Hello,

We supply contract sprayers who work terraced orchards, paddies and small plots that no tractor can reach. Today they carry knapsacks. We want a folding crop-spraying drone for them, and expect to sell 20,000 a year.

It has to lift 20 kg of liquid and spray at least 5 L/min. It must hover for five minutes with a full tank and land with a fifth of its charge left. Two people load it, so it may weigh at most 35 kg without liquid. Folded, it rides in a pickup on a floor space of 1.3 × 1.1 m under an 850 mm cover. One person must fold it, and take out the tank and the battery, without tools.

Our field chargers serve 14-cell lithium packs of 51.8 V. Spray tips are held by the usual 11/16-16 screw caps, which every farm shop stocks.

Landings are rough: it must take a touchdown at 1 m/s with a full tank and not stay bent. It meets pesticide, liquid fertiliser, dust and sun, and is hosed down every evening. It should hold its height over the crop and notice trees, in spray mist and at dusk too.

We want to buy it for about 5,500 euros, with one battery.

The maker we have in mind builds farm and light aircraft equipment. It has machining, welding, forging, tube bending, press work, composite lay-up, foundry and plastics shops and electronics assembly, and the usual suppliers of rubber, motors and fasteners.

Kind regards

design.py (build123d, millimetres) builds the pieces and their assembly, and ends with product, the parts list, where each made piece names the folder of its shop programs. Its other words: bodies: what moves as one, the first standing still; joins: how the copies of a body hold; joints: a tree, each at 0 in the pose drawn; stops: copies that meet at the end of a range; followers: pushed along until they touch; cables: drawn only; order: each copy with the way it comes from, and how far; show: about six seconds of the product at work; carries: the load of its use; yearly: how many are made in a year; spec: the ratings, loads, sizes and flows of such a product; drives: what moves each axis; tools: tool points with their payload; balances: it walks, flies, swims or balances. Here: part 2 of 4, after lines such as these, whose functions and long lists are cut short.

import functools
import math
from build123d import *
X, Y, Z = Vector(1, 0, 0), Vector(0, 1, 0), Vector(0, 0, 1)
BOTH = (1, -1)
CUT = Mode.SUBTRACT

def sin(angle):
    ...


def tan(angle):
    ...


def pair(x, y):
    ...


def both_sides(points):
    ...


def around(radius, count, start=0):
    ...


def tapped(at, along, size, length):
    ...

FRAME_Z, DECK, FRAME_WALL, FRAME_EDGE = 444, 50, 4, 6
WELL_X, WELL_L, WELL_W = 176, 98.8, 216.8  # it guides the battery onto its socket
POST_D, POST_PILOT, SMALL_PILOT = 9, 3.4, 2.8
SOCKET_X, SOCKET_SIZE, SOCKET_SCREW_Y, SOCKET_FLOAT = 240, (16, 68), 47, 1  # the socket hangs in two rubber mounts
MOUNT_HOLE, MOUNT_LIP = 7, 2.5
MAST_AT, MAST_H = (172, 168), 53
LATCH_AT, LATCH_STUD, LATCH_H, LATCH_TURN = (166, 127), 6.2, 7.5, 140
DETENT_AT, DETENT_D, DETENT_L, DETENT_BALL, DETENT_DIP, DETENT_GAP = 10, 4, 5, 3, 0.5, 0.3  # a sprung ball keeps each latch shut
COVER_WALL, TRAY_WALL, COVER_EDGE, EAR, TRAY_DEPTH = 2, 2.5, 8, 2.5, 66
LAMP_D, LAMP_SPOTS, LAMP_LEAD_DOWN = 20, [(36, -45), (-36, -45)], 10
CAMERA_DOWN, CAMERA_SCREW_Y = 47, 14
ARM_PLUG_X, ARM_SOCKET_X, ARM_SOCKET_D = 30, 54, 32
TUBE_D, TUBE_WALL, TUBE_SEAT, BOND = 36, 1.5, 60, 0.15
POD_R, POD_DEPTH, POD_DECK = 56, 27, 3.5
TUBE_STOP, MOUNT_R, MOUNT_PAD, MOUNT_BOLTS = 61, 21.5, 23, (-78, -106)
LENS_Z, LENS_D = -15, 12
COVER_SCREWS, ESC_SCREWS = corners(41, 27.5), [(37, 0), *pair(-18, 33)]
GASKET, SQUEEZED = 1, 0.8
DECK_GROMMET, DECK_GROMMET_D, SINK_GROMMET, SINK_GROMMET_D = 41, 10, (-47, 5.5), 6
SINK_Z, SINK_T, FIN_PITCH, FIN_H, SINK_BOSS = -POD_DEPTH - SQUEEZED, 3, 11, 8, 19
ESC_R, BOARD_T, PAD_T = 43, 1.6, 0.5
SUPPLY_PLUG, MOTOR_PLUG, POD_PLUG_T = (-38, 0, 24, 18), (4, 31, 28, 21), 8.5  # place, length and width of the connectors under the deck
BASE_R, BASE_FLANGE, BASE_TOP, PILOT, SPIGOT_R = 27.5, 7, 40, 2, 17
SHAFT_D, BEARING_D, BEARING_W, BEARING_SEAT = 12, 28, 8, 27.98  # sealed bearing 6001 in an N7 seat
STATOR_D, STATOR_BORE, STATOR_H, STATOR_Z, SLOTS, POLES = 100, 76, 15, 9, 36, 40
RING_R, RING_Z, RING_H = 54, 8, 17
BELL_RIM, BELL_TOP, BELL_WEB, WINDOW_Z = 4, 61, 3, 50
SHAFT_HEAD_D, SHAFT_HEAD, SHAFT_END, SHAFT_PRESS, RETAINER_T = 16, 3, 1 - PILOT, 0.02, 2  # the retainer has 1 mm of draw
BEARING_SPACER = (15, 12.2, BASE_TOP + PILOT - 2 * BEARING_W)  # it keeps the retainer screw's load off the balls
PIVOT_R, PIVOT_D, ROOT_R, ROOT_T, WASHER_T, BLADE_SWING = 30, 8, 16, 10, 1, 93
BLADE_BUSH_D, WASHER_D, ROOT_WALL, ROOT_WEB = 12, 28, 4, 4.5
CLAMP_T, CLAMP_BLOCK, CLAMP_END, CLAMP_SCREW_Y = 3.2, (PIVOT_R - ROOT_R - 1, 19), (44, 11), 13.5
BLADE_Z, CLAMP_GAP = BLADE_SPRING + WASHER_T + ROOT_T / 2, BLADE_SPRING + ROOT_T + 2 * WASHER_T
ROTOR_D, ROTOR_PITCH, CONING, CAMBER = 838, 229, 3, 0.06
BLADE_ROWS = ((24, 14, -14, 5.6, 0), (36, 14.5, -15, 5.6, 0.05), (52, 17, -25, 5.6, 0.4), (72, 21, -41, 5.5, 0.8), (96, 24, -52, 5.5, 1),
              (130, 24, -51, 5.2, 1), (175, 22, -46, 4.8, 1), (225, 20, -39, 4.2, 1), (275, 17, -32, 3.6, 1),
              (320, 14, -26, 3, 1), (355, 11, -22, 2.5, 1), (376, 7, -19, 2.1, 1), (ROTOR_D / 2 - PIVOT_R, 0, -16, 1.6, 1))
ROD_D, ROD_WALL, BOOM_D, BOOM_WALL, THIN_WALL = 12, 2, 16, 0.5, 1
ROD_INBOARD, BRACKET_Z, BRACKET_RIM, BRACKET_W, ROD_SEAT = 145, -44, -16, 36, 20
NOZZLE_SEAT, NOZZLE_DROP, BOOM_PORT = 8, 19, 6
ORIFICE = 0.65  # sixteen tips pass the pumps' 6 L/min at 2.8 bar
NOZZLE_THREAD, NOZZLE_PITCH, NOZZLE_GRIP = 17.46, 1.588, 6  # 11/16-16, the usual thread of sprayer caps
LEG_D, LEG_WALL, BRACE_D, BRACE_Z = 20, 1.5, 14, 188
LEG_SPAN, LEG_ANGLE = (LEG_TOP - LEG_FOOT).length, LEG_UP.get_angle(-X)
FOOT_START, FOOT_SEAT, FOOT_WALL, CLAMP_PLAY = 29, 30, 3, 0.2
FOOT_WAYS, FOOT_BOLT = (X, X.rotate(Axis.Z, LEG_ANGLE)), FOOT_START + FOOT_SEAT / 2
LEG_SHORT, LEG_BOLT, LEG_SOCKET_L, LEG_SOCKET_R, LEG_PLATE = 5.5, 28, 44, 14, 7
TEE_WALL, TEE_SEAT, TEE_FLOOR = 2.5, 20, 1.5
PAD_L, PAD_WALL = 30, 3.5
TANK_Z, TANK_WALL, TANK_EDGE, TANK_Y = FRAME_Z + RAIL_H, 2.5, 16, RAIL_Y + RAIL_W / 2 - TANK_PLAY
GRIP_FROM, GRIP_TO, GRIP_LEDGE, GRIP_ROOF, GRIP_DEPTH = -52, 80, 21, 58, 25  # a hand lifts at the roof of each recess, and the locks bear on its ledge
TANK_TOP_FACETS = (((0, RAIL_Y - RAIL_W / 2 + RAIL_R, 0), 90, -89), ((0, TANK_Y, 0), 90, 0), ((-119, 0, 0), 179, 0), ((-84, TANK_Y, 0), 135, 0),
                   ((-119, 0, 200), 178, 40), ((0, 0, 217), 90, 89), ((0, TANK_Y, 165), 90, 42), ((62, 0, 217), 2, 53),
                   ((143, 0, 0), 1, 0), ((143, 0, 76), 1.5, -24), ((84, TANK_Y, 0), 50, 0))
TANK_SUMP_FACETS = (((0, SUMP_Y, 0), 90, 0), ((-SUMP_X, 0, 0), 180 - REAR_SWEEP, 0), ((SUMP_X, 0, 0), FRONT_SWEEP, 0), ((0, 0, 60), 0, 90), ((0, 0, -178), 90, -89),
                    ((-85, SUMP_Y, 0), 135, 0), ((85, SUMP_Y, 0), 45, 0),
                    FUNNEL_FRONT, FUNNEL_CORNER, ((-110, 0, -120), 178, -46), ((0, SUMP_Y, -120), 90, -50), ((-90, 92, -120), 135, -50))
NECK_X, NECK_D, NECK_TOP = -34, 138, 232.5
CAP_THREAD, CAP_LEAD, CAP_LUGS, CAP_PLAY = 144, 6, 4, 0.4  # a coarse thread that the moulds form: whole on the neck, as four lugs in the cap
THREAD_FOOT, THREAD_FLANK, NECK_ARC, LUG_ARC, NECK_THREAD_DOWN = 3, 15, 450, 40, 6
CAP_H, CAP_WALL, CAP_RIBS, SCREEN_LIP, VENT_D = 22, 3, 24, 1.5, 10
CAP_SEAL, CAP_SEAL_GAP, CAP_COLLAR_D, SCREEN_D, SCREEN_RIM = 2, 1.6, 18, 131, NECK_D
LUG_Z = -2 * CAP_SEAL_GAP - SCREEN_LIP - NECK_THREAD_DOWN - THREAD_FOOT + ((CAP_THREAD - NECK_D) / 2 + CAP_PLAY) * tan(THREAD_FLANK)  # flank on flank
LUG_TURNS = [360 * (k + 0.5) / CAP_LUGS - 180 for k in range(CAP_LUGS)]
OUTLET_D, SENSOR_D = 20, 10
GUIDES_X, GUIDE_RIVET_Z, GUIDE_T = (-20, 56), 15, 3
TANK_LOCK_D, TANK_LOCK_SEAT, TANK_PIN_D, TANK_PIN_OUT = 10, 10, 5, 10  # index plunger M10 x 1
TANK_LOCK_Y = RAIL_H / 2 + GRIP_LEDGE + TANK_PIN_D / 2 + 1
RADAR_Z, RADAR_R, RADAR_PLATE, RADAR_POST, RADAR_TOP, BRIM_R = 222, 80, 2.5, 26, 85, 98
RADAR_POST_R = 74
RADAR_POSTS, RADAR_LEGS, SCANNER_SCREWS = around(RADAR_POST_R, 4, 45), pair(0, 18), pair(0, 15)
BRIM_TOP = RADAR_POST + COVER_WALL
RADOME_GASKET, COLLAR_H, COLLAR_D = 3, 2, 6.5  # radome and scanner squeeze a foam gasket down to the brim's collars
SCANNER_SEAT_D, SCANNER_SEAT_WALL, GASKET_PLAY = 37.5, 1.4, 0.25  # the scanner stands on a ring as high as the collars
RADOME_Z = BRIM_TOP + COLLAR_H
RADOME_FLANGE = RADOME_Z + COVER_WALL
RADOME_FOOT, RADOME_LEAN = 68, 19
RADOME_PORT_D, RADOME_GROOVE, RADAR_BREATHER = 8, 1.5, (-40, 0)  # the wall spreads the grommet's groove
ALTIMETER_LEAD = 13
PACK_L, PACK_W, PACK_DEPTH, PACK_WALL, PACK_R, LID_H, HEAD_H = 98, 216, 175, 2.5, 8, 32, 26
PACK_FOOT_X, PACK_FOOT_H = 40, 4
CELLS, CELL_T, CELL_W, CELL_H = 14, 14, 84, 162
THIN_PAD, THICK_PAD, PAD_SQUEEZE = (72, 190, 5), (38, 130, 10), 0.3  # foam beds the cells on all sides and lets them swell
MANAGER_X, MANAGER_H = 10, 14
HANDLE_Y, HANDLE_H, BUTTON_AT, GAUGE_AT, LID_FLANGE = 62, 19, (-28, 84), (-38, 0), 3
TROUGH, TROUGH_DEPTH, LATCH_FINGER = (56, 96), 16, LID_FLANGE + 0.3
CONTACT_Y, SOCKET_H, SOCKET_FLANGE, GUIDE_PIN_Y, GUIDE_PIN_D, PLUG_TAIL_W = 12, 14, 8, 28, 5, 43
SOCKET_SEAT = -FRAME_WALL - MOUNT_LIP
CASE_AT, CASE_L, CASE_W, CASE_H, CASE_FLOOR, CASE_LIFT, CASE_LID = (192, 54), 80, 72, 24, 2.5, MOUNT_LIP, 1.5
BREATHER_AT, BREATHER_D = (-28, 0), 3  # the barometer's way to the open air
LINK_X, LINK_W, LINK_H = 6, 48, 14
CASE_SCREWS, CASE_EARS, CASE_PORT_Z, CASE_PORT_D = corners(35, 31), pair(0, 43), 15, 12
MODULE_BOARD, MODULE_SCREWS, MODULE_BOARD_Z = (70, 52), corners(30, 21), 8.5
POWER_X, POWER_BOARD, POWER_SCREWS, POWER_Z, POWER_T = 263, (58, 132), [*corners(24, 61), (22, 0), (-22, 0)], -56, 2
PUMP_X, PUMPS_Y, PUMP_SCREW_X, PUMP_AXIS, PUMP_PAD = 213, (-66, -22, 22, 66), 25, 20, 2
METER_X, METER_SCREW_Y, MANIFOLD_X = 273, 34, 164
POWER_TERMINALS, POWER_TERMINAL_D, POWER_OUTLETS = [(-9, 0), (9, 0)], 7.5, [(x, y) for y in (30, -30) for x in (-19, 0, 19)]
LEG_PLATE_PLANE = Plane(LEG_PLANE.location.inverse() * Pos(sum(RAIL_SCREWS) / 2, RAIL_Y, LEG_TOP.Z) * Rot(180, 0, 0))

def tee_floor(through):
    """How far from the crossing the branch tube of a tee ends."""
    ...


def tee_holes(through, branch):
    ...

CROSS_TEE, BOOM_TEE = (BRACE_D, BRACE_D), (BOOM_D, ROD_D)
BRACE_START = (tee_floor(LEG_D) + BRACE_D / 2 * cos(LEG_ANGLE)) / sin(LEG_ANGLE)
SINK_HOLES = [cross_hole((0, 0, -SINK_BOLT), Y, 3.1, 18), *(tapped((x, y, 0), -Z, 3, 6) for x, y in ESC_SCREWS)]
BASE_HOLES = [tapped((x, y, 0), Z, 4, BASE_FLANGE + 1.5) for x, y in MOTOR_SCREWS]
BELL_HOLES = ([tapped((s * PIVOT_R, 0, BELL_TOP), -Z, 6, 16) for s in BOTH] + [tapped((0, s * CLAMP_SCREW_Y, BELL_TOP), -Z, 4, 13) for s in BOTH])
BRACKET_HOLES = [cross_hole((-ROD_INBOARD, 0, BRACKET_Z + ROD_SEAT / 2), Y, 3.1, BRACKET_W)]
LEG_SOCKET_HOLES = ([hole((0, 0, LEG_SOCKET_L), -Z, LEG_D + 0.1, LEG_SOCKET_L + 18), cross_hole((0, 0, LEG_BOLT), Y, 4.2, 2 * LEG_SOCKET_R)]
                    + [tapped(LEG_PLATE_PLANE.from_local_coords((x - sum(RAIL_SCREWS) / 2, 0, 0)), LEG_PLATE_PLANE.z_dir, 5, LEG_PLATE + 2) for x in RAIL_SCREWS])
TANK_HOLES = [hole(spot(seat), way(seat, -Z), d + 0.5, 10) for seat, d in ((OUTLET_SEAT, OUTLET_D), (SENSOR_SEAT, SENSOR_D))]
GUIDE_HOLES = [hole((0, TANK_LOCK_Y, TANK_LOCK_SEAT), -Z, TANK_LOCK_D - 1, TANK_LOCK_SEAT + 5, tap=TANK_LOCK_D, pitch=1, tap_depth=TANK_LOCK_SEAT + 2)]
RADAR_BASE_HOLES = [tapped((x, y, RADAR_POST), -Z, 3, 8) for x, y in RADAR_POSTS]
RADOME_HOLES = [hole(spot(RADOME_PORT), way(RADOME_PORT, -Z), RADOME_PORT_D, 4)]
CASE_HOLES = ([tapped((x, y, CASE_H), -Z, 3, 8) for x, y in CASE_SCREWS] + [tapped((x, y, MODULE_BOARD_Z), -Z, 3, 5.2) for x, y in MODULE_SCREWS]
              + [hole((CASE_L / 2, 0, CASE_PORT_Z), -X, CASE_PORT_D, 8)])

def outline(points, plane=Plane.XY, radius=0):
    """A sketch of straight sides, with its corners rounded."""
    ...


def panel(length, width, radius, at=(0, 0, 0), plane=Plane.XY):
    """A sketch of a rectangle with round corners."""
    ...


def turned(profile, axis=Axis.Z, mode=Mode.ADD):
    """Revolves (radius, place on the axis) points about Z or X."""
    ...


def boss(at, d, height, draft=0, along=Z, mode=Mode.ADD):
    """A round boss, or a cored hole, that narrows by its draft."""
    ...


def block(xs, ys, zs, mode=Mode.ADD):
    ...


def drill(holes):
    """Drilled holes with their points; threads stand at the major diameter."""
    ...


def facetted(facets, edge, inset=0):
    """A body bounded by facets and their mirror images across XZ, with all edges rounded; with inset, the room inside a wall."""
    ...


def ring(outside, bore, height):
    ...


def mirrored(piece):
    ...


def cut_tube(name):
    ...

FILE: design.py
def make_controller_cover(blank=False):
    """The controller's heat sink. Its boss takes the rod of an end boom, or a radio antenna."""
    rim, tips = POD_R - 0.5, -SINK_T - FIN_H
    with BuildPart() as part:
        for k in range(-4, 5):
            y = k * FIN_PITCH
            extrude(outline([(y - 1.3, -SINK_T), (y + 1.3, -SINK_T), (y + 0.9, tips), (y - 0.9, tips)], Plane.YZ), POD_R, both=True)
        turned([(0, 0), (rim + 2, 0), (rim - 10, tips - 1), (0, tips - 1)], mode=Mode.INTERSECT)
        extrude(panel(26, 3 * FIN_PITCH, 0), tips - 1, taper=-3, mode=CUT)
        boss((0, 0, 0), 2 * rim, SINK_T, 3, -Z)
        boss((0, 0, 0), 19, SINK_BOSS, 2, -Z)
        for x, y in ESC_SCREWS:
            boss((x, y, 0), 8, 10, 3, -Z)
        for x, y in COVER_SCREWS:
            boss((x, y, -SINK_T), 3.7, SINK_T, 3, mode=CUT)
        boss((*SINK_GROMMET, -SINK_T), SINK_GROMMET_D + 0.3, SINK_T, 3, mode=CUT)
        if blank:
            boss((0, 0, -SINK_BOSS), ROD_D - 0.5, SINK_BOSS - SINK_T - 0.5, 2, mode=CUT)
        else:
            boss((0, 0, -SINK_BOSS), ROD_D + BOND, SINK_BOSS - SINK_T, mode=CUT)
            drill(SINK_HOLES)
    return part.part


def make_pod_gasket():
    with BuildPart() as part:
        with BuildSketch():
            Circle(POD_R - 0.5)
            Circle(POD_R - 4.5, mode=CUT)
            with Locations(*COVER_SCREWS):
                Circle(5)
                Circle(1.7, mode=CUT)
        extrude(amount=GASKET)
    return part.part


def controller_disc(thickness, hole_d):
    with BuildPart() as part:
        with BuildSketch():
            Circle(ESC_R)
            with Locations(*ESC_SCREWS):
                Circle(hole_d / 2, mode=CUT)
        extrude(amount=thickness)
    return part.part


def make_thermal_pad():
    return controller_disc(PAD_T, 3.4)


def make_speed_controller():
    return controller_disc(BOARD_T, 3.2)


def make_lamp_lens():
    r = LENS_D / 2 - 0.05
    with BuildPart() as part:
        turned([(0, 2), (r - 1, 2), (r + 2, 1), (r + 2, 0), (r, 0), (r, -3), (r - 1.5, -3), (r - 1.6, 0), (0, 0)])
    return part.part


def make_motor_base():
    seat, relief = BEARING_SEAT / 2, BEARING_D / 2 - 1.5
    with BuildPart() as part:
        turned([(seat + 0.3, -PILOT), (SPIGOT_R - 0.3, -PILOT), (SPIGOT_R, 0.3 - PILOT), (SPIGOT_R, 0), (BASE_R, 0), (BASE_R, BASE_FLANGE),
                (SPIGOT_R + 2.5, BASE_FLANGE), (SPIGOT_R + 2.5, STATOR_Z), (SPIGOT_R, STATOR_Z), (SPIGOT_R, BASE_TOP - 0.5), (SPIGOT_R - 0.5, BASE_TOP),
                (seat + 0.3, BASE_TOP), (seat, BASE_TOP - 0.3), (seat, BASE_TOP - BEARING_W), (relief, BASE_TOP - BEARING_W),
                (relief, BEARING_W - PILOT), (seat, BEARING_W - PILOT), (seat, 0.3 - PILOT)])
        drill(BASE_HOLES)
    return part.part


SHAFT_HOLE = tapped((0, 0, SHAFT_END), Z, 5, 11)
SHAFT_PROFILE = [(0, SHAFT_END), (SHAFT_D / 2 - 0.5, SHAFT_END), (SHAFT_D / 2, SHAFT_END + 0.8), (SHAFT_D / 2, BELL_TOP), (SHAFT_HEAD_D / 2 - 0.1, BELL_TOP),
                 (SHAFT_HEAD_D / 2 - 0.1, BELL_TOP + SHAFT_HEAD - 0.5), (SHAFT_HEAD_D / 2 - 0.6, BELL_TOP + SHAFT_HEAD), (0, BELL_TOP + SHAFT_HEAD)]


def make_motor_shaft():
    with BuildPart() as part:
        turned(SHAFT_PROFILE)
        drill([SHAFT_HOLE])
    return part.part


def make_bearing_spacer():
    return ring(*BEARING_SPACER)


def make_shaft_retainer():
    return ring(16, 5.3, RETAINER_T)


def bell_windows():
    """Six windows, through which the turning crown throws the cooling air."""
    with BuildPart() as part:
        for k in range(6):
            extrude(panel(14, 16, 2, (45, 0, 0), Plane(Pos(0, 0, BELL_TOP + 1) * Rot(0, 0, 30 + 60 * k))), WINDOW_Z - BELL_TOP - 1, taper=3)
    return part.part


def make_motor_bell(blank=False):
    stock = 0.5 * blank
    web, seat, bore = BELL_TOP - BELL_WEB, RING_Z + RING_H, (SHAFT_D - SHAFT_PRESS) / 2
    hub = [(4.5, BELL_TOP + stock), (5.3, BASE_TOP - stock)] if blank else [(bore + 0.3, BELL_TOP), (bore, BELL_TOP - 0.3), (bore, BASE_TOP)]
    with BuildPart() as part:
        turned([(POD_R, BELL_RIM), (POD_R - 0.3, 27), (46, 38), (45.4, BELL_TOP - 2), (43.4 - stock, BELL_TOP + stock), *hub,
                (8.2 - stock, BASE_TOP - stock), (10.2, BASE_TOP + 2), (10.8, web - 1), (11.8, web), (41.8, web), (42.8, web - 1), (43.5, 37),
                (52.4, 27), (52.5, seat - stock), (RING_R - 2 * stock, seat - stock), (RING_R - stock, BELL_RIM)])
        for side in BOTH:
            boss((side * PIVOT_R, 0, web), 13, 11, 2, -Z)
            boss((0, side * CLAMP_SCREW_Y, web), 9, 8, 2, -Z)
        add(bell_windows(), mode=CUT)
        if blank:
            for side in BOTH:
                boss((side * PIVOT_R, 0, web - 11), 4.5, 12, 2, mode=CUT)
        else:
            drill(BELL_HOLES)
    return part.part


CLAMP_OUTLINE = [(i * x, j * y) for i, j, order in ((1, 1, 1), (-1, 1, -1), (-1, -1, 1), (1, -1, -1)) for x, y in (CLAMP_END, CLAMP_BLOCK)[::order]]
CLAMP_CORNER = 8


def make_blade_clamp():
    """z = 0 lies on the bell. The corners of the middle block stop the folded blades."""
    with BuildPart() as part:
        with BuildSketch() as plan:
            Polygon(*CLAMP_OUTLINE, align=None)
            fillet([v for v in plan.vertices() if abs(v.X) > PIVOT_R], CLAMP_CORNER)
            Circle(SHAFT_HEAD_D / 2, mode=CUT)
            with Locations((PIVOT_R, 0), (-PIVOT_R, 0)):
                Circle(PIVOT_D / 2, mode=CUT)
            with Locations(*pair(0, CLAMP_SCREW_Y)):
                Circle(2.25, mode=CUT)
        extrude(amount=CLAMP_GAP + CLAMP_T)
        for side in BOTH:
            block((side * CLAMP_BLOCK[0], side * 50), (-25, 25), (0, CLAMP_GAP), CUT)
    return part.part


def make_blade_washer():
    return ring(WASHER_D, PIVOT_D + 0.2, WASHER_T)


def chord_line(row):
    """Leading and trailing edge of a blade station."""
    station, lead, trail, thickness, twist = row
    slope = twist * ROTOR_PITCH / (2 * math.pi * (station + PIVOT_R))
    rise = max(station - 52, 0) * tan(CONING)
    return Vector(station, lead, rise + lead * slope), Vector(station, trail, rise + trail * slope)


def camber_of(row):
    station, lead, trail, thickness, twist = row
    return twist * CAMBER * (lead - trail)


def aerofoil(row):
    """A four-digit section with a trailing edge 0.9 thick"""
    (nose, tail), thickness, camber = chord_line(row), row[3], camber_of(row)
    shares = (0.015, 0.06, 0.15, 0.3, 0.5, 0.75, 1)
    halves = [5 * (thickness - 0.3) * (0.2969 * u ** 0.5 - 0.126 * u - 0.3516 * u ** 2 + 0.2843 * u ** 3 - 0.1036 * u ** 4) for u in shares]
    upper, lower = ([nose + (tail - nose) * u + Z * (4 * camber * u * (1 - u) + side * (h + 0.45 * u)) for u, h in zip(shares, halves)] for side in BOTH)
    steps = [-u ** 0.5 for u in shares[::-1]] + [0] + [u ** 0.5 for u in shares]
    return Face(Wire([Edge.make_spline([*upper[::-1], nose, *lower], parameters=steps), Edge.make_line(lower[-1], upper[-1])]))


def make_blade_ccw():
    with BuildPart() as part:
        loft([aerofoil(row) for row in BLADE_ROWS])
        with BuildSketch() as shank:
            with Locations((12, 0)):
                SlotCenterToCenter(24, 2 * ROOT_R)
        extrude(shank.sketch, ROOT_T / 2, taper=3)
        extrude(shank.sketch, -ROOT_T / 2, taper=3)
        for side in BOTH:  # cored between the eye and the rim
            with BuildSketch(Plane.XY.offset(side * ROOT_WEB / 2)) as pocket:
                with Locations((12.5, 0)):
                    SlotCenterToCenter(25, 2 * (ROOT_R - ROOT_WALL))
                Circle(BLADE_BUSH_D / 2 + ROOT_WALL, mode=CUT)
            extrude(pocket.sketch, side * ROOT_T, mode=CUT)
        boss((0, 0, -ROOT_T / 2), BLADE_BUSH_D + 0.1, ROOT_T, mode=CUT)  # a bonded bush spreads the 2.2 kN of full thrust
    return part.part


def make_blade_cw():
    return mirrored(make_blade_ccw())


# ---- Spray bars
def make_rod_bracket(blank=False):
    inner, outer, depth = -ROD_INBOARD - 14, -POD_R - 1, BRACKET_RIM - BRACKET_Z
    with BuildPart() as part:
        middle = ((inner + outer) / 2, 0, BRACKET_RIM)
        extrude(panel(outer - inner, BRACKET_W + 0.6, 8, middle), -depth, taper=1)
        fillet(part.edges().group_by(Axis.Z)[0], 3)
        extrude(panel(outer - inner - 2 * TEE_WALL, BRACKET_W + 0.6 - 2 * TEE_WALL, 5.5, middle), TEE_WALL - depth, taper=1, mode=CUT)
        boss((inner - 1, 0, 0), 2 * MOUNT_R + 0.4, outer - inner + 2, 0, X, CUT)
        for x in MOUNT_BOLTS:
            boss((x, 0, BRACKET_Z), 10.5, -MOUNT_PAD - BRACKET_Z, 1)
            boss((x, 0, BRACKET_Z), 4.8, depth, 0.5, mode=CUT)
        boss((-ROD_INBOARD, 0, BRACKET_Z), ROD_D + 6, ROD_SEAT + TEE_WALL, 1)
        extrude(panel(5, BRACKET_W - TEE_WALL, 0, (-ROD_INBOARD, 0, BRACKET_Z + 2)), ROD_SEAT - 4, taper=0.5)  # the rod's bolt clamps through this web
        boss((-ROD_INBOARD, 0, BRACKET_Z), ROD_D + 0.45, ROD_SEAT, 0.5, mode=CUT)
        if not blank:
            drill(BRACKET_HOLES)
    return part.part


def make_side_rod():
    return cut_tube("side rod")


def make_end_rod():
    return cut_tube("end rod")


def make_side_bar():
    return cut_tube("side bar")


def make_end_boom():
    return cut_tube("end boom")


def lying_round(along, start, end, d, mode=Mode.ADD):
    """A round body that lies in the parting plane; its ends lean in by the draft."""
    lying = Plane((0, 0, 0), along, along.cross(Z))
    lean = d * tan(1.5)
    wedge = outline([(start, 0), (start + lean, d), (end - lean, d), (end, 0), (end - lean, -d), (start + lean, -d)], lying.offset(-d)).face()
    add(Solid.make_cylinder(d / 2, end - start + 2, Plane(along * (start - 1), Z, along)) & Solid.extrude(wedge, lying.z_dir * 2 * d), mode=mode)


def tee(through, branch, blank):
    """A ring on one tube, along X, with a socket along Y for the end of another."""
    floor, half = tee_floor(through), branch / 2 + 5
    with BuildPart() as part:
        lying_round(X, -half, half, through + 2 * TEE_WALL + 1)
        lying_round(Y, 0, floor + TEE_SEAT, branch + 2 * TEE_WALL)
        for side in BOTH:
            boss((0, 0, 0), through + 0.1, half, -0.5, X * side, CUT)
        boss(Y * floor, branch + 0.1, TEE_SEAT, -0.5, Y, CUT)
        if not blank:
            drill(tee_holes(through, branch))
    return part.part


def make_boom_tee(blank=False):
    return tee(*BOOM_TEE, blank)


# ---- Landing gear
def make_brace_clamp_a():
    """Half of the clamp that joins a brace to a leg."""
    along, outside = X.rotate(Axis.Z, LEG_ANGLE), LEG_D + 2 * FOOT_WALL
    with BuildPart() as part:
        lying_round(X, -15, 21, outside)
        lying_round(along, 0, BRACE_START + TEE_SEAT, BRACE_D + 2 * TEE_WALL)
        boss((0, 0, 0), 11, outside / 2 + 0.5, 3)
        boss((-16, 0, 0), LEG_D, 38, 0, X, CUT)
        boss(along * BRACE_START, BRACE_D, TEE_SEAT + 1, 0, along, CUT)
        boss((0, 0, 0), BRACE_D - 1.6, BRACE_START, 0, along, CUT)
        for at, d in ((0, 4.4), (BRACE_START + TEE_SEAT / 2, 3.1)):
            boss(along * at, d, outside, mode=CUT)
        split(bisect_by=Plane.XY.offset(CLAMP_PLAY))
    return part.part


def make_brace_clamp_b():
    return mirrored(make_brace_clamp_a())


def make_cross_tee(blank=False):
    return tee(*CROSS_TEE, blank)


def make_leg():
    return cut_tube("leg")


def make_skid():
    return cut_tube("skid")


def make_brace():
    return cut_tube("brace")


def make_cross_tube():
    return cut_tube("cross tube")


def make_skid_pad():
    return ring(LEG_D + 2 * PAD_WALL, LEG_D, PAD_L)


def make_foot_half():
    """Half of the corner bracket between a leg and a skid: two troughs, a web and two flanges."""
    outside = LEG_D + 2 * FOOT_WALL
    (heel_a, heel_b), (toe_a, toe_b) = ([along * (FOOT_START + s) for along in FOOT_WAYS] for s in (-1, FOOT_SEAT - 4))
    with BuildPart() as part:
        extrude(outline([(p.X, p.Y) for p in (heel_a, toe_a, toe_b, heel_b)]), 2.5)
        for a, b, height in ((heel_a, heel_b, 11), (toe_a, toe_b, 7)):
            extrude(panel((b - a).length, 3, 1, plane=Plane((a + b) / 2, b - a, Z)), height, taper=2)
        for along in FOOT_WAYS:
            lying_round(along, FOOT_START - FOOT_WALL, FOOT_START + FOOT_SEAT, outside)
            boss(along * FOOT_BOLT, 11, outside / 2 + 0.5, 3)
        for along in FOOT_WAYS:
            lying_round(along, FOOT_START - 0.3, FOOT_START + FOOT_SEAT + 1, LEG_D, CUT)
            boss(along * FOOT_BOLT, 4.4, outside, mode=CUT)
        split(bisect_by=Plane.XY.offset(CLAMP_PLAY))
    return part.part


def make_leg_socket_a(blank=False):
    with BuildPart() as part:
        boss((0, 0, -10), 2 * LEG_SOCKET_R + 2 * (LEG_BOLT + 10) * tan(1), LEG_SOCKET_L + 10, 1)
        split(bisect_by=LEG_PLATE_PLANE)
        extrude(panel(90, 38, 8, plane=LEG_PLATE_PLANE), LEG_PLATE, taper=30)
        if blank:
            boss((0, 0, LEG_SOCKET_L), LEG_D - 0.6, LEG_SOCKET_L + 10, 1, -Z, CUT)
        else:
            drill(LEG_SOCKET_HOLES)
    return part.part


def make_leg_socket_b(blank=False):
    return mirrored(make_leg_socket_a(blank))


# ---- Tank
def thread_section(root, crest):
    """Its foot is sunk into the wall that carries it."""
    foot, tip, sunk = THREAD_FOOT / 2, THREAD_FOOT / 2 - abs(crest - root) * tan(THREAD_FLANK), math.copysign(1, root - crest)
    return both_sides([(root + sunk, foot + tan(THREAD_FLANK)), (crest, tip)])


def thread_run(section, z, arc, turn=0):
    """A stretch of the filler's thread: (radius, height) points swept through an arc. Its middle is screwed on by turn from -X, at height z."""
    run = Solid.sweep(outline(section, Plane.XZ).face(), Edge.make_helix(CAP_LEAD, CAP_LEAD * arc / 360, CAP_THREAD / 2), is_frenet=True)
    return Pos(0, 0, z + CAP_LEAD * (turn - arc / 2) / 360) * Rot(0, 0, 180 + turn - arc / 2) * run


def lug_windows():
    """The room of the mould's blades, which form the lugs' upper flanks from outside the seal"""
    inner, outer = NECK_D / 2 + CAP_PLAY, CAP_THREAD / 2 + CAP_PLAY
    blade, half = [(inner - 0.05, 0), (outer + 0.4, 0), (outer + 0.8, CAP_H), (inner - 1.2, CAP_H)], (outer + 1) * sin(LUG_ARC / 2)
    ends = Solid.extrude(outline([(-half, -CAP_H), (half, -CAP_H), (half + 1, CAP_H), (-half - 1, CAP_H)], Plane.YZ).face(), -X * CAP_THREAD)
    return [thread_run(blade, LUG_Z, LUG_ARC + 6, turn) & Rot(0, 0, turn) * ends for turn in LUG_TURNS]


def tank_body(inset=0):
    """The blown shape; with inset, the room inside its wall."""
    with BuildPart() as part:
        add(facetted(TANK_TOP_FACETS, TANK_EDGE, inset))
        add(facetted(TANK_SUMP_FACETS, TANK_EDGE, inset))
        fillet(part.edges(Select.NEW), 2 + inset)
        for side in BOTH:
            add(tank_grip(side, inset), mode=CUT)
            fillet(part.edges(Select.NEW), 4 - inset)
        boss((NECK_X, 0, NECK_TOP - inset), NECK_D - 2 * inset, 40, 0, -Z)
        fillet(part.edges(Select.NEW), 1 + inset)
        if not inset:
            add(Pos(NECK_X, 0) * thread_run(thread_section(NECK_D / 2, CAP_THREAD / 2), NECK_TOP - NECK_THREAD_DOWN, NECK_ARC))
    return part.part


def tank_grip(side, inset):
    """The room of the recess in one side."""
    mouth = Plane(((GRIP_FROM + GRIP_TO) / 2, side * (TANK_Y + 1), (GRIP_LEDGE + GRIP_ROOF) / 2), X, -side * Y)
    with BuildPart() as part:
        extrude(panel(GRIP_TO - GRIP_FROM + 2 * inset, GRIP_ROOF - GRIP_LEDGE + 2 * inset, 10 + inset, plane=mouth), GRIP_DEPTH + 1 + inset, taper=2)
        fillet(part.edges().group_by(Axis(mouth.origin, mouth.z_dir))[-1], 5 + inset)
    return part.part


def make_tank():
    with BuildPart() as part:
        add(tank_body())
        add(tank_body(TANK_WALL), mode=CUT)
        boss((NECK_X, 0, NECK_TOP - TANK_WALL), NECK_D - 2 * TANK_WALL, TANK_WALL, mode=CUT)  # the blow pin sizes it for the filler screen
        drill(TANK_HOLES)
    return part.part


def make_tank_cap():
    """z = 0 is the face that presses the seal."""
    r, rim = CAP_THREAD / 2 + CAP_PLAY, CAP_WALL - CAP_H
    with BuildPart() as part:
        turned([(0, CAP_WALL), (r + 1.8, CAP_WALL), (r + CAP_WALL - 0.2, 2), (r + CAP_WALL + 0.3, rim), (0, rim)])
        for x, y in around(r + CAP_WALL, CAP_RIBS, 7.5):
            boss((x, y, rim), 5, CAP_H - 4, 2)
        boss((0, 0, 0), 2 * r, -rim, -1, -Z, CUT)
        add(lug_windows(), mode=CUT)
        add([thread_run(thread_section(r, NECK_D / 2 + CAP_PLAY), LUG_Z, LUG_ARC, turn) for turn in LUG_TURNS])
        collar = CAP_COLLAR_D / 2
        turned([(collar, 0), (collar, -2.5), (collar - 0.5, -3), (collar - 1.6, -3), (collar - 1.8, 0)])
        boss((0, 0, 0), VENT_D, CAP_WALL, mode=CUT)
    return part.part


def make_cap_seal():
    """A wad that is stretched 3% over the cap's collar"""
    return ring(SCREEN_RIM, CAP_COLLAR_D - 0.5, CAP_SEAL)


def make_screen_seal():
    """It lies under the filler screen's lip, and the cap's lugs pass it."""
    return ring(SCREEN_RIM, SCREEN_D, CAP_SEAL)


def make_tank_guide(blank=False):
    """It lies on the rail's outer face (z = 0), with Y up from the rail's middle."""
    with BuildPart() as part:
        shape = [(-10, -22), (10, -22), (10, 36), (17, 44), (17, 64), (-17, 64), (-17, 44), (-10, 36)]
        extrude(outline(shape, radius=4), GUIDE_T, taper=2)
        for x in (-7, 7):
            extrude(panel(2.2, 78, 1, (x, 20, GUIDE_T)), 6, taper=1)
        extrude(outline([(56, 0), (65, 0), (65, 1.8)], Plane.YZ), 20, both=True, mode=CUT)  # lead-in
        for side in BOTH:
            boss((0, side * GUIDE_RIVET_Z, 0), 4.2, GUIDE_T, mode=CUT)
        boss((0, TANK_LOCK_Y, GUIDE_T), 2 * TANK_LOCK_D, TANK_LOCK_SEAT - GUIDE_T, 1)
        boss((0, TANK_LOCK_Y, TANK_LOCK_SEAT), TANK_LOCK_D - 1.5, TANK_LOCK_SEAT, 1, -Z, CUT)
        if not blank:
            drill(GUIDE_HOLES)
    return part.part


# ---- Radar
def make_radar_base(blank=False):
    saddle = BRACE_Z - RADAR_Z
    with BuildPart() as part:
        boss((0, 0, 0), 2 * RADAR_R, RADAR_PLATE, 3)
        split(bisect_by=Plane.YZ.offset(RADAR_R - 0.5), keep=Keep.BOTTOM)  # a flat for the gate
        for heading in (45, 135):
            extrude(panel(148, 2.5, 0, plane=Plane(Pos(0, 0, RADAR_PLATE) * Rot(0, 0, heading))), 4, taper=3)
        for x, y in RADAR_POSTS:
            boss((x, y, 0), 8, RADAR_POST, 1.5)
        for x, y in RADAR_LEGS:
            boss((x, y, 0), 12, -saddle - 5.5, 1.5, -Z)
            boss((x, y, RADAR_PLATE), 4.5, -saddle, -1.5, -Z, CUT)
        boss((ALTIMETER_LEAD, 0, 0), 8, RADAR_PLATE, 3, mode=CUT)
        boss((0, -40, saddle), BRACE_D, 80, 0, Y, CUT)
        if not blank:
            drill(RADAR_BASE_HOLES)
    return part.part


def make_radar_brim():
    with BuildPart() as part:
        turned([(0, BRIM_TOP), (83, BRIM_TOP), (BRIM_R - 0.2, 16), (BRIM_R, 11), (BRIM_R - COVER_WALL, 11), (BRIM_R - COVER_WALL - 0.2, 15), (82.3, RADAR_POST), (0, RADAR_POST)])
        boss((0, 0, BRIM_TOP), SCANNER_SEAT_D, COLLAR_H, 3)
        boss((0, 0, BRIM_TOP), SCANNER_SEAT_D - 2 * SCANNER_SEAT_WALL, COLLAR_H, -3, mode=CUT)
        for x, y in RADAR_POSTS + SCANNER_SCREWS:
            boss((x, y, BRIM_TOP), COLLAR_D, COLLAR_H, 3)
            boss((x, y, RADAR_POST), 3.4, COVER_WALL + COLLAR_H, mode=CUT)
        boss((ALTIMETER_LEAD, 0, RADAR_POST), 8, COVER_WALL, mode=CUT)
        boss((*RADAR_BREATHER, RADAR_POST), BREATHER_D, COVER_WALL, mode=CUT)
    return part.part


def make_radome_gasket():
    """Soft closed-cell EPDM foam. It seals under the radome's wall, inside the screws, and under the rim of the scanner's foot"""
    with BuildPart() as part:
        with BuildSketch():
            Circle(RADAR_POST_R - COLLAR_D / 2 - GASKET_PLAY)
            Circle(SCANNER_SEAT_D / 2 + GASKET_PLAY, mode=CUT)
            with Locations(RADAR_BREATHER):
                Circle(BREATHER_D, mode=CUT)
        extrude(amount=RADOME_GASKET)
    return part.part


def make_radome(blank=False):
    flange, shoulder = RADOME_FLANGE, RADAR_TOP - 3
    with BuildPart() as part:
        for heading in (0, 90):
            extrude(panel(170, 2.6, 0, plane=Plane(Pos(0, 0, flange) * Rot(0, 0, heading))), 54, taper=0.6)
        turned([(0, flange), (RADAR_R, flange), (47, RADAR_TOP), (0, RADAR_TOP)], mode=Mode.INTERSECT)
        turned([(0, RADOME_Z), (RADAR_R + 1, RADOME_Z), (RADAR_R + 0.9, flange), (RADOME_FOOT, flange),
                (RADOME_FOOT - (shoulder - flange) * tan(RADOME_LEAN), shoulder), (47.5, RADAR_TOP), (0, RADAR_TOP)])
        turned([(0, RADOME_Z), (66.5, RADOME_Z), (49, RADAR_TOP - 4.1), (46.7, RADAR_TOP - COVER_WALL), (0, RADAR_TOP - COVER_WALL)], mode=CUT)
        for x, y in RADAR_POSTS:
            boss((x, y, RADOME_Z), 3.4, COVER_WALL, mode=CUT)
        if not blank:
            drill(RADOME_HOLES)
    return part.part


# ---- Battery
def make_battery_case():
    with BuildPart() as part:
        extrude(panel(PACK_L, PACK_W, PACK_R), -PACK_DEPTH, taper=0.6)
        fillet(part.edges().group_by(Axis.Z)[0], 3)
        for x in (-PACK_FOOT_X, 0, PACK_FOOT_X):  # it is set down on these ribs
            extrude(panel(3, PACK_W - 30, 1, (x, 0, -PACK_DEPTH)), -PACK_FOOT_H, taper=3)
        extrude(panel(PACK_L - 2.6, PACK_W - 2.6, PACK_R - 1.3), 2)  # tongue of the welded seam
        extrude(panel(PACK_L - 2 * PACK_WALL, PACK_W - 2 * PACK_WALL, PACK_R - PACK_WALL, (0, 0, 2)), PACK_WALL - PACK_DEPTH - 2, taper=0.6, mode=CUT)
    return part.part

def lid_body(inset=0):
    """The lid, with a trough for the fingers under the handle, and the head that hoods the plug."""
    with BuildPart() as part:
        extrude(panel(PACK_L - 2 * inset, PACK_W - 2 * inset, PACK_R - inset), LID_H - inset, taper=1.5)
        fillet(part.edges().group_by(Axis.Z)[-1], 4 - inset)
        extrude(panel(50 - 2 * inset, 80 - 2 * inset, 6 - inset, (SOCKET_X - WELL_X - 11, 0, 0)), HEAD_H - inset, taper=1.5)
        extrude(panel(*(size + 2 * inset for size in TROUGH), PACK_R + inset, (0, 0, LID_H)), -TROUGH_DEPTH - inset, taper=5, mode=CUT)
    return part.part


def make_battery_lid():
    with BuildPart() as part:
        add(lid_body())
        extrude(panel(PACK_L - 20, PACK_W + 14, 4), LID_FLANGE, taper=2)
        add(lid_body(PACK_WALL), mode=CUT)
        # A bulkhead parts the head from the cells. The plug's tail is bonded into its notch, which locates the plug and seals the pack
        bulkhead = outline([(PACK_L / 2 - PACK_WALL, 0), (PACK_L / 2, 0), (PACK_L / 2 + 0.3, HEAD_H), (PACK_L / 2 - PACK_WALL - HEAD_H * tan(1.5), HEAD_H)], Plane.XZ)
        extrude(bulkhead, 38, both=True)
        extrude(panel(10, PLUG_TAIL_W + 0.7, 0, (PACK_L / 2, 0, 0)), HEAD_H - PACK_WALL, taper=0.6, mode=CUT)
        extrude(panel(PACK_L - 2.4, PACK_W - 2.4, PACK_R - 1.2), 2, mode=CUT)
        roof = LID_H - PACK_WALL
        for x, y in pair(0, HANDLE_Y):
            boss((x, y, roof), POST_D, 14, 1, -Z)
            boss((x, y, LID_H), POST_PILOT, 14.5, 0, -Z, CUT)
        boss((*BUTTON_AT, roof), 12.2, PACK_WALL, mode=CUT)
        extrude(panel(8.2, 36.2, 2, (*GAUGE_AT, roof)), PACK_WALL, mode=CUT)
    return part.part


def make_battery_handle():
    """A trough that stands on a hollow foot at each end."""
    with BuildPart() as part:
        for inset, mode in ((0, Mode.ADD), (PACK_WALL, CUT)):
            extrude(panel(22 - 2 * inset, 2 * HANDLE_Y + 22 - 2 * inset, 10 - inset, (0, 0, HANDLE_H)), inset - 7, taper=2, mode=mode)
            for x, y in pair(0, HANDLE_Y):
                boss((x, y, HANDLE_H), 17 - 2 * inset, HANDLE_H - inset, 2, -Z, mode)
        for x, y in pair(0, HANDLE_Y):
            boss((x, y, 0), 4.6, PACK_WALL, mode=CUT)
    return part.part


def foam_pad(length, width, thickness):
    with BuildPart() as part:
        extrude(panel(length, width, 5), thickness)
    return part.part


def make_thin_cell_pad():
    return foam_pad(*THIN_PAD)


def make_thick_cell_pad():
    return foam_pad(*THICK_PAD)


def make_battery_latch():
    """A turn button; its finger, along -Y, lies over the flange of the battery's lid."""
    with BuildPart() as part:
        boss((0, 0, LATCH_FINGER), 15, LATCH_FINGER, 1, -Z)
        extrude(outline([(-9, 9), (-5, -17.5), (5, -17.5), (9, 9), (3, 22), (-3, 22)], Plane.XY.offset(LATCH_FINGER), 3), LATCH_H - 0.6 - LATCH_FINGER, taper=1)
        extrude(panel(2.5, 12, 1, (0, 14, LATCH_H - 0.6)), 10, taper=1)
        boss((0, DETENT_AT, LATCH_FINGER), 7.5, LATCH_FINGER - DETENT_GAP, 1, -Z)
        boss((0, DETENT_AT, DETENT_GAP), DETENT_D, DETENT_L, mode=CUT)
        boss((0, 0, 0), LATCH_STUD + 0.25, LATCH_H + 1, 0.5, mode=CUT)
    return part.part


# ---- Electronics
def make_module_case(blank=False):
    with BuildPart() as part:
        extrude(panel(CASE_L, CASE_W, 5), CASE_H, taper=1)
        extrude(panel(15, 2 * CASE_EARS[0][1] + 15, 7), CASE_FLOOR, taper=3)
        extrude(panel(CASE_L - 5, CASE_W - 5, 3, (0, 0, CASE_H)), CASE_FLOOR - CASE_H, taper=2, mode=CUT)
        for x, y in CASE_SCREWS:
            boss((x, y, 1), 8.4, CASE_H - 1, 1.5)
        for x, y in MODULE_SCREWS:
            boss((x, y, 1), 7, MODULE_BOARD_Z - 1, 3)
        for x, y in CASE_EARS:
            boss((x, y, CASE_FLOOR), MOUNT_HOLE + 0.3, CASE_FLOOR, 3, -Z, CUT)
        if not blank:
            drill(CASE_HOLES)
    return part.part


def make_module_lid():
    with BuildPart() as part:
        with BuildSketch():
            RectangleRounded(CASE_L, CASE_W, 5)
            with Locations(*CASE_SCREWS):
                Circle(1.7, mode=CUT)
            with Locations(BREATHER_AT):
                Circle(BREATHER_D / 2, mode=CUT)
        extrude(amount=CASE_LID)
    return part.part


MODULE_GASKET_HOLE = [(i * x, j * y) for i, j, order in ((1, 1, 1), (-1, 1, -1), (-1, -1, 1), (1, -1, -1)) for x, y in ((36, 22), (26, 32))[::order]]


def make_module_gasket():
    with BuildPart() as part:
        with BuildSketch():
            RectangleRounded(CASE_L, CASE_W, 5)
            Polygon(*MODULE_GASKET_HOLE, align=None, mode=CUT)
            with Locations(*CASE_SCREWS):
                Circle(1.7, mode=CUT)
        extrude(amount=GASKET)
    return part.part


def make_antenna_mast():
    with BuildPart() as part:
        turned([(17, 0), (16.5, 24), (10, 42), (9.5, MAST_H), (5.2, MAST_H), (5.2, MAST_H - 2.5), (7.1, MAST_H - 2.5), (7.5, 41.5), (14, 23.5), (14.5, 0)])
    return part.part


def plain_board(size, screws, thickness=BOARD_T):
    with BuildPart() as part:
        with BuildSketch():
            Rectangle(*size)
            with Locations(*screws):
                Circle(1.6, mode=CUT)
        extrude(amount=thickness)
    return part.part


def make_flight_board():
    return plain_board(MODULE_BOARD, MODULE_SCREWS)


def make_spray_board():
    return plain_board(MODULE_BOARD, MODULE_SCREWS)


def make_power_board():
    with BuildPart() as part:
        add(plain_board(POWER_BOARD, POWER_SCREWS, POWER_T))
        for x, y in POWER_TERMINALS:
            boss((x, y, 0), POWER_TERMINAL_D, POWER_T, mode=CUT)
    return part.part


PUMP_PAD_SIZE, PUMP_PAD_HOLES = (76, 170, 5), [(s * PUMP_SCREW_X, y) for y in PUMPS_Y for s in BOTH]


def make_pump_pad():
    with BuildPart() as part:
        with BuildSketch():
            RectangleRounded(*PUMP_PAD_SIZE)
            with Locations(*PUMP_PAD_HOLES):
                Circle(1.7, mode=CUT)
        extrude(amount=PUMP_PAD)
    return part.part


# ---- Standard parts
def screw(d, length, head, key):
    """head: its outline as (radius, height) points; key: the socket's size."""
    with BuildPart() as part:
        turned([(0, -length), (0.38 * d, -length), (d / 2, 0.12 * d - length), (d / 2, 0), *head, (0, head[-1][1])])
        with BuildSketch(Plane.XY.offset(head[-1][1])):
            RegularPolygon(key / 2, 6, major_radius=False)
        extrude(amount=-0.55 * head[-1][1], mode=CUT)
    return part.part


@functools.cache
def cap_screw(d, length):
    r, key = {3: (2.75, 2.5), 4: (3.5, 3), 5: (4.25, 4)}[d]
    return screw(d, length, [(r, 0), (r, 0.9 * d), (0.9 * r, d)], key)


@functools.cache
def button_screw(d, length):
    return screw(d, length, [(0.95 * d, 0), (0.95 * d, 0.08 * d), (0.86 * d, 0.22 * d), (0.4 * d, 0.55 * d)], 0.6 * d)


@functools.cache
def tapping_screw(d, length):
    with BuildPart() as part:
        turned([(0, -length), (0.1 * d, -length), (d / 2, 0.8 * d - length), (d / 2, 0), (0.95 * d, 0), (0.95 * d, 0.48 * d), (0.62 * d, 0.83 * d), (0, 0.83 * d)])
        for a, b in ((0.45 * d, 0.1 * d), (0.1 * d, 0.45 * d)):
            block((-a, a), (-b, b), (0.38 * d, d), CUT)
    return part.part


@functools.cache
def nut(d, flats, height, collar=0):
    with BuildPart() as part:
        with BuildSketch():
            RegularPolygon(flats / 2, 6, major_radius=False)
        extrude(amount=height)
        if collar:
            boss((0, 0, height), flats - 0.4, collar, 15)
        boss((0, 0, 0), d, height + collar, mode=CUT)
    return part.part


@functools.cache
def rivet(d, grip):
    dome = [(0.87 * d, 0), (0.7 * d, 0.32 * d), (0.38 * d, 0.53 * d), (0, 0.6 * d)]
    with BuildPart() as part:
        turned([*((r, -grip - z) for r, z in dome[::-1]), (d / 2, -grip), (d / 2, 0), *dome])
    return part.part


def round_part(profile):
    with BuildPart() as part:
        turned(profile)
    return part.part


def make_thumb_nut():
    return round_part([(2, 0), (4, 0), (4, 5.2), (8, 5.2), (8, 9.2), (2, 9.2)])


def shoulder_screw(d, shoulder):
    """ISO 7379, with M6."""
    with BuildPart() as part:
        add(screw(6, shoulder + 11, [(6.5, 0), (6.5, 5), (6, 5.5)], 4))
        boss((0, 0, 0), d - 0.03, shoulder, 0, -Z)
    return part.part


def grommet(groove, flange, bore, wall, lip):
    r, big = groove / 2, flange / 2
    return round_part([(bore / 2, -lip), (big, -lip), (big, 0), (r, 0), (r, wall), (big, wall), (big, wall + lip), (bore / 2, wall + lip)])


# ---- Bought units
def make_stator():
    """220 g of laminations and 120 g of winding, which fills the slots, on an aluminium spider of 35 g"""
    r = STATOR_D / 2
    with BuildPart() as part:
        with BuildSketch():
            Circle(r)
            Circle(STATOR_BORE / 2 - 1.5, mode=CUT)
            with PolarLocations(r, SLOTS):
                Rectangle(4, 1.6, mode=CUT)
            with PolarLocations(r - 5, SLOTS):
                Rectangle(8, 4.6, mode=CUT)
            with PolarLocations(27.5, 6):
                Rectangle(20, 2.5)
            Circle(SPIGOT_R + 2)
            Circle(SPIGOT_R + 0.02, mode=CUT)
        extrude(amount=STATOR_H)
        for z, up in ((0, -1), (STATOR_H, 1)):
            turned([(r - 11, z), (r - 2.5, z), (r - 3.5, z + 3.5 * up), (r - 10, z + 3.5 * up)])
    return part.part


def make_arm_socket():
    """Its flange is bonded into the tongue, and shuts the arm."""
    with BuildPart() as part:
        boss((0, 0, 0), ARM_SOCKET_D - BOND, 6, 0, X)
        boss((-8, 0, 0), 22, 24, 0, X)
        boss((-8, 0, 0), 18, 12, 0, X, CUT)
        block((-8, 4), (8, 10), (-1.5, 1.5), CUT)
    return part.part


def make_arm_plug():
    with BuildPart() as part:
        boss((-8, 0, 0), 21, ARM_SOCKET_X - ARM_PLUG_X - 8, 10, -X)
        boss((-8, 0, 0), 18, 12, 0, X)
        block((-8, 4), (8, 9.9), (-1.4, 1.4))  # key
    return part.part


def pod_connector(x, y, length, width):
    """A plug in its socket; the socket, toward the fixed lead, is bonded under the pod's deck."""
    fixed = math.copysign(length / 2, x)
    with BuildPart() as part:
        for reach, less in ((fixed, 0), (-fixed, 1)):
            extrude(panel(width - less, POD_PLUG_T - less, 2, (y, -POD_DECK - POD_PLUG_T / 2, x), Plane.YZ), reach)
    return part.part


def make_magnet_ring():
    """The steel ring with its magnets, 0.5 clear of the stator"""
    with BuildPart() as part:
        with BuildSketch():
            Circle(RING_R - 0.03)
            Circle(STATOR_D / 2 + 0.5, mode=CUT)
            with PolarLocations(STATOR_D / 2 + 1, POLES):
                Rectangle(2.8, 1.2, mode=CUT)
        extrude(amount=RING_H)
    return part.part


def saddle(closed=False):
    """The ring by which a nozzle or valve sits on a wet boom."""
    boss((-NOZZLE_SEAT - 2, 0, 0), BOOM_D + 6, 2 * NOZZLE_SEAT + 4, 0, X)
    boss((-NOZZLE_SEAT - 2, 0, 0), BOOM_D + 0.1, 2 * NOZZLE_SEAT + 4 - 2 * closed, 0, X, CUT)


def nozzle_body(closed):
    with BuildPart() as part:
        boss((0, 0, 0), NOZZLE_THREAD, NOZZLE_DROP + NOZZLE_GRIP, 0, -Z)
        boss((0, 0, -13.5), 9, 20, 0, X)  # anti-drip valve
        saddle(closed)
        boss((0, 0, 0), BOOM_PORT, NOZZLE_DROP + NOZZLE_GRIP, 0, -Z, CUT)
    return part.part


def make_nozzle_cap():
    with BuildPart() as part:
        turned([(0, 0), (11, 0), (11, -10), (9, -13), (5.5, -13), (5, -17), (0, -17)])
        extrude(panel(34, 4, 1.5), -10)
        turned([(0, 0), (NOZZLE_THREAD / 2, 0), (NOZZLE_THREAD / 2, -NOZZLE_GRIP), (BOOM_PORT / 2, -NOZZLE_GRIP),
                (BOOM_PORT / 2, -14), (ORIFICE / 2, -15.5), (ORIFICE / 2, -17), (0, -17)], mode=CUT)
        extrude(outline([(-1.2, -17.1), (1.2, -17.1), (0, -15.8)], Plane.YZ), 6, both=True, mode=CUT)  # the fan's slit
    return part.part


VALVE_TOP = 72


def make_solenoid_valve():
    with BuildPart() as part:
        turned([(0, 8.2), (6, 8.2), (6, 14), (9, 14), (9, 48), (6, 48), (6, 56), (7, 56), (7, 66), (4, 66), (4, VALVE_TOP), (0, VALVE_TOP)])
        saddle()
        boss((0, 0, 0), BOOM_PORT - 1, VALVE_TOP, mode=CUT)
    return part.part


HOSE_D, HOSE_OFF, HOSE_TEE_DOWN = 8, TUBE_D / 2 + 6, 70


def make_hose_clip():
    with BuildPart() as part:
        with BuildSketch(Plane.YZ):
            for grow, mode in ((1.5, Mode.ADD), (0, CUT)):
                Circle(TUBE_D / 2 + grow, mode=mode)
                with Locations((0, -HOSE_OFF)):
                    Circle(HOSE_D / 2 + 0.25 + grow, mode=mode)
        extrude(amount=5, both=True)
    return part.part


def make_hose_tee():
    with BuildPart() as part:
        boss((0, 0, -7), ROD_D + 5, 14)
        for d, mode in ((12, Mode.ADD), (5, CUT)):
            boss((-13, -18, 0), d, 36, 0, Y, mode)
            boss((-13, 0, 0), d - 0.5, 18, 0, -X, mode)
        boss((0, 0, -7), ROD_D, 14, mode=CUT)
    return part.part


def make_radio_antenna():
    return round_part([(0, 0), (ROD_D / 2, 0), (ROD_D / 2, -24), (4.5, -28), (4.5, -84), (3, -87), (0, -87)])


def make_position_antenna():
    stem = -MAST_H - FRAME_WALL - 8
    return round_part([(0, stem), (5, stem), (5, 0), (8, 0), (8, 4), (7, 5), (7, 44), (5.5, 46), (0, 46)])


def make_lamp():
    return round_part([(0, 2), (9, 2), (9.5, 3), (12, 2.5), (12, 0), (LAMP_D / 2 - 0.2, 0), (LAMP_D / 2 - 0.2, -20), (0, -20)])


def make_camera():
    with BuildPart() as part:
        extrude(panel(40, 24, 4), 46)
        turned([(0, 46), (9, 46), (9, 54), (7, 54), (6.5, 53), (0, 53)])
        drill([tapped((s * CAMERA_SCREW_Y, 0, 0), Z, 3, 8) for s in BOTH])
    return part.part


def make_radio_link():
    with BuildPart() as part:
        extrude(panel(LINK_W, LINK_W, 4), LINK_H)
        for k in range(-3, 4):  # cooling grooves
            block((-LINK_W / 2, LINK_W / 2), (6 * k - 2, 6 * k + 2), (LINK_H - 3, LINK_H), CUT)
    return part.part


def make_altimeter():
    """z = 0 is the axis of the cross tube that it hangs on."""
    with BuildPart() as part:
        extrude(panel(40, 56, 5, (0, 0, -4)), -89)
        fillet(part.edges().group_by(Axis.Z)[0], 2)
        boss((0, -30, 0), BRACE_D, 60, 0, Y, CUT)
        drill([tapped((x, y, -6), -Z, 4, 11) for x, y in RADAR_LEGS])
    return part.part


def make_scanner_motor():
    with BuildPart() as part:
        turned([(0, 0), (23, 0), (23, 14), (21, 16), (4.05, 16), (4.05, 2), (0, 2)])
        drill([tapped((x, y, 0), Z, 3, 8) for x, y in SCANNER_SCREWS])
    return part.part


def make_scanner_antenna():
    with BuildPart() as part:
        turned([(0, 2.1), (4, 2.1), (4, 16.1), (16, 16.1), (16, 20), (0, 20)])
        extrude(panel(84, 9, 2, (0, 0, 20)), 29)
    return part.part


def elbow(corner, height, along, length):
    """An angled hose barb."""
    for d, mode in ((7, Mode.ADD), (4.5, CUT)):
        boss(Vector(corner) + Z * (d / 2 + 0.2), d + 0.4, height + d / 2, 0, -Z, mode)
        boss(corner, d, length, 0, along, mode)


PUMP_OUTLET, PUMP_SOCKET = 46, 41


def make_pump_body():
    """Head toward -X, with the inlet in its face and the outlet on top"""
    with BuildPart() as part:
        extrude(panel(40, 40, 4, (0, PUMP_AXIS, -41), Plane.YZ), 34)
        boss((-7, 0, PUMP_AXIS), 36, 48, 0, X)
        block((15, 35), (-10, 10), (0, 6))
        elbow((-30, 0, PUMP_OUTLET), 10, X, 12)
        boss((30, 0, PUMP_AXIS), 9, PUMP_SOCKET - PUMP_AXIS)  # the lead's sealed plug
        for x, d, length in ((-41, 8, 8), (-26, 18, 12), (-14, 5.1, 18), (4, 20.4, 37)):
            boss((x, 0, PUMP_AXIS), d, length, 0, X, CUT)
        drill([tapped((s * PUMP_SCREW_X, 0, 0), Z, 3, 6.5) for s in BOTH])
    return part.part


def make_pump_rotor():
    with BuildPart() as part:
        boss((-24, 0, PUMP_AXIS), 5, 30, 0, X)
        boss((4.1, 0, PUMP_AXIS), 20, 32, 0, X)
        boss((-22, 0, PUMP_AXIS + 1.5), 13, 7.9, 0, X)  # the eccentric's bearing
    return part.part


def make_manifold():
    with BuildPart() as part:
        boss((0, -76, 0), 15, 152, 0, Y)
        boss((0, 0, 0), 12, 12, 0, -Z)
        for y in PUMPS_Y:
            boss((0, y, 0), 8, 15, 0, X)
        boss((0, -73, 0), 11, 146, 0, Y, CUT)
        boss((0, 0, 0), 9, 12, 0, -Z, CUT)
        for y in PUMPS_Y:
            boss((0, y, 0), 5, 15, 0, X, CUT)
    return part.part


METER_H, METER_ELBOW, METER_INLETS, METER_OUTLETS = 34, PUMP_PAD + PUMP_OUTLET, (-33, -11, 11, 33), (-35, -21, -7, 7, 21, 35)


def make_flow_meter():
    with BuildPart() as part:
        extrude(panel(28, 88, 4), METER_H)
        for y in METER_INLETS:
            elbow((-7, y, METER_ELBOW), 16, -X, 10)
        for y in METER_OUTLETS:
            boss((7, y, METER_H), 7, 8)
            boss((7, y, METER_H), 4.5, 8, mode=CUT)
        drill([tapped((x, y, 0), Z, 3, 9) for x, y in pair(0, METER_SCREW_Y)])
    return part.part


def make_tank_outlet():
    """A bulkhead coupling; its barb, inside the tank, is toward -Z."""
    return round_part([(4.5, -23), (6, -23), (6, -15), (OUTLET_D / 2, -15), (OUTLET_D / 2, 0), (16, 0), (16, 4), (11, 4), (11, 14), (6, 14), (6, 20), (4.5, 20)])


def make_suction_elbow():
    """It reaches from the coupling's barb down to the floor of the sump."""
    with BuildPart() as part:
        boss((0, 0, -15), 16, 22, 0, -Z)
        boss((0, 0, -29), 12, 58, 0, -Y)
        boss((0, 0, -15), 12, 20, 0, -Z, CUT)
        boss((0, 0, -29), 9, 58, 0, -Y, CUT)
    return part.part


def make_cap_vent():
    r = VENT_D / 2
    return round_part([(3.5, -1.5), (r - 0.3, -1.5), (r + 0.6, -0.4), (r + 0.6, 0), (r, 0), (r, CAP_WALL), (r + 2, CAP_WALL), (r + 2, CAP_WALL + 1.5),
                       (2.5, CAP_WALL + 1.5), (2.5, CAP_WALL), (3.5, CAP_WALL)])


def make_level_sensor():
    return round_part([(0, -50), (4, -50), (4, -12), (SENSOR_D / 2, -12), (SENSOR_D / 2, 0), (10, 0), (10, 5), (5, 6), (5, 14), (0, 14)])


def make_tank_lock():
    """z = 0 is the guide's inner face."""
    with BuildPart() as part:
        boss((0, 0, 0), TANK_LOCK_D, TANK_LOCK_SEAT)
        add(Pos(0, 0, TANK_LOCK_SEAT) * nut(TANK_PIN_D, 12, 5))
        boss((0, 0, 0), TANK_PIN_D + 0.1, TANK_LOCK_SEAT + 5, mode=CUT)
    return part.part


def make_tank_lock_pin():
    r, knob = TANK_PIN_D / 2, TANK_LOCK_SEAT + 5
    return round_part([(0, -TANK_PIN_OUT), (r - 0.5, -TANK_PIN_OUT), (r, 0.5 - TANK_PIN_OUT), (r, knob), (6, knob), (6, knob + 7),
                       (10.5, knob + 10), (10.5, knob + 12), (7, knob + 14), (0, knob + 14)])


def make_filler_screen():
    r = SCREEN_D / 2
    with BuildPart() as part:
        turned([(SCREEN_RIM / 2, 0), (SCREEN_RIM / 2, SCREEN_LIP), (r - 1.2, SCREEN_LIP), (r - 9, -59), (0, -59), (0, -60), (r - 8, -60), (r, -4), (r, 0)])
        for x, y in [(0, 0), *around(38, 6)]:  # openings of the mesh
            boss((x, y, -60), 30, 1, mode=CUT)
    return part.part


def make_cell():
    with BuildPart() as part:
        extrude(panel(CELL_W, CELL_T, 2), CELL_H)
    return part.part


def make_battery_manager():
    with BuildPart() as part:
        extrude(panel(56, 190, 3), -MANAGER_H)
    return part.part


def make_battery_plug():
    """Two tapered pins draw the socket into line before the blades enter."""
    low, top, seam = SOCKET_H + 0.3, HEAD_H - PACK_WALL, WELL_X + PACK_L / 2 - 1.2 - SOCKET_X
    with BuildPart() as part:
        extrude(panel(*SOCKET_SIZE, 3, (0, 0, low)), top - low)
        tail = outline([(seam - 2, 2), (seam, 2), (seam, 0), (seam + 3, 0), (seam + 3, low), (0, low), (0, top), (seam - 2, top)], Plane.XZ)
        extrude(tail, PLUG_TAIL_W / 2, both=True)
        for side in BOTH:
            extrude(outline([(1, low), (1, 5.5), (0.3, 4), (-0.3, 4), (-1, 5.5), (-1, low)], Plane.XZ.offset(side * CONTACT_Y)), 8, both=True)
            boss((0, side * GUIDE_PIN_Y, 4), GUIDE_PIN_D, low - 4)
            boss((0, side * GUIDE_PIN_Y, 4), GUIDE_PIN_D, 3.5, 25, -Z)
    return part.part


def make_battery_socket():
    base = SOCKET_SEAT - SOCKET_FLANGE
    with BuildPart() as part:
        extrude(panel(*SOCKET_SIZE, 3, (0, 0, SOCKET_H)), SOCKET_SEAT - SOCKET_H)
        chamfer(part.edges().group_by(Axis.Z)[-1], 1)
        extrude(panel(SOCKET_SIZE[0], 2 * SOCKET_SCREW_Y + 14, 3, (0, 0, base)), SOCKET_FLANGE)
        slot = [(1.05, 3), (1.05, SOCKET_H - 2), (2, SOCKET_H)]
        for side in BOTH:
            extrude(outline([*slot, *((-x, z) for x, z in slot[::-1])], Plane.XZ.offset(side * CONTACT_Y)), 8.5, both=True, mode=CUT)
            boss((0, side * GUIDE_PIN_Y, SOCKET_H), GUIDE_PIN_D + 0.1, SOCKET_H, 0, -Z, CUT)
            boss((0, side * GUIDE_PIN_Y, SOCKET_H), GUIDE_PIN_D + 2, 3, 25, -Z, CUT)
            boss((0, side * CONTACT_Y, base), 11, 6, 0, -Z)
        drill([tapped((x, y, SOCKET_SEAT), -Z, 3, SOCKET_FLANGE) for x, y in pair(0, SOCKET_SCREW_Y)])
    return part.part


def make_socket_mount():
    """One goes into the deck from each side."""
    return round_part([(1.6, -FRAME_WALL / 2), (MOUNT_HOLE / 2, -FRAME_WALL / 2), (MOUNT_HOLE / 2, 0), (6, 0), (6, MOUNT_LIP), (1.6, MOUNT_LIP)])
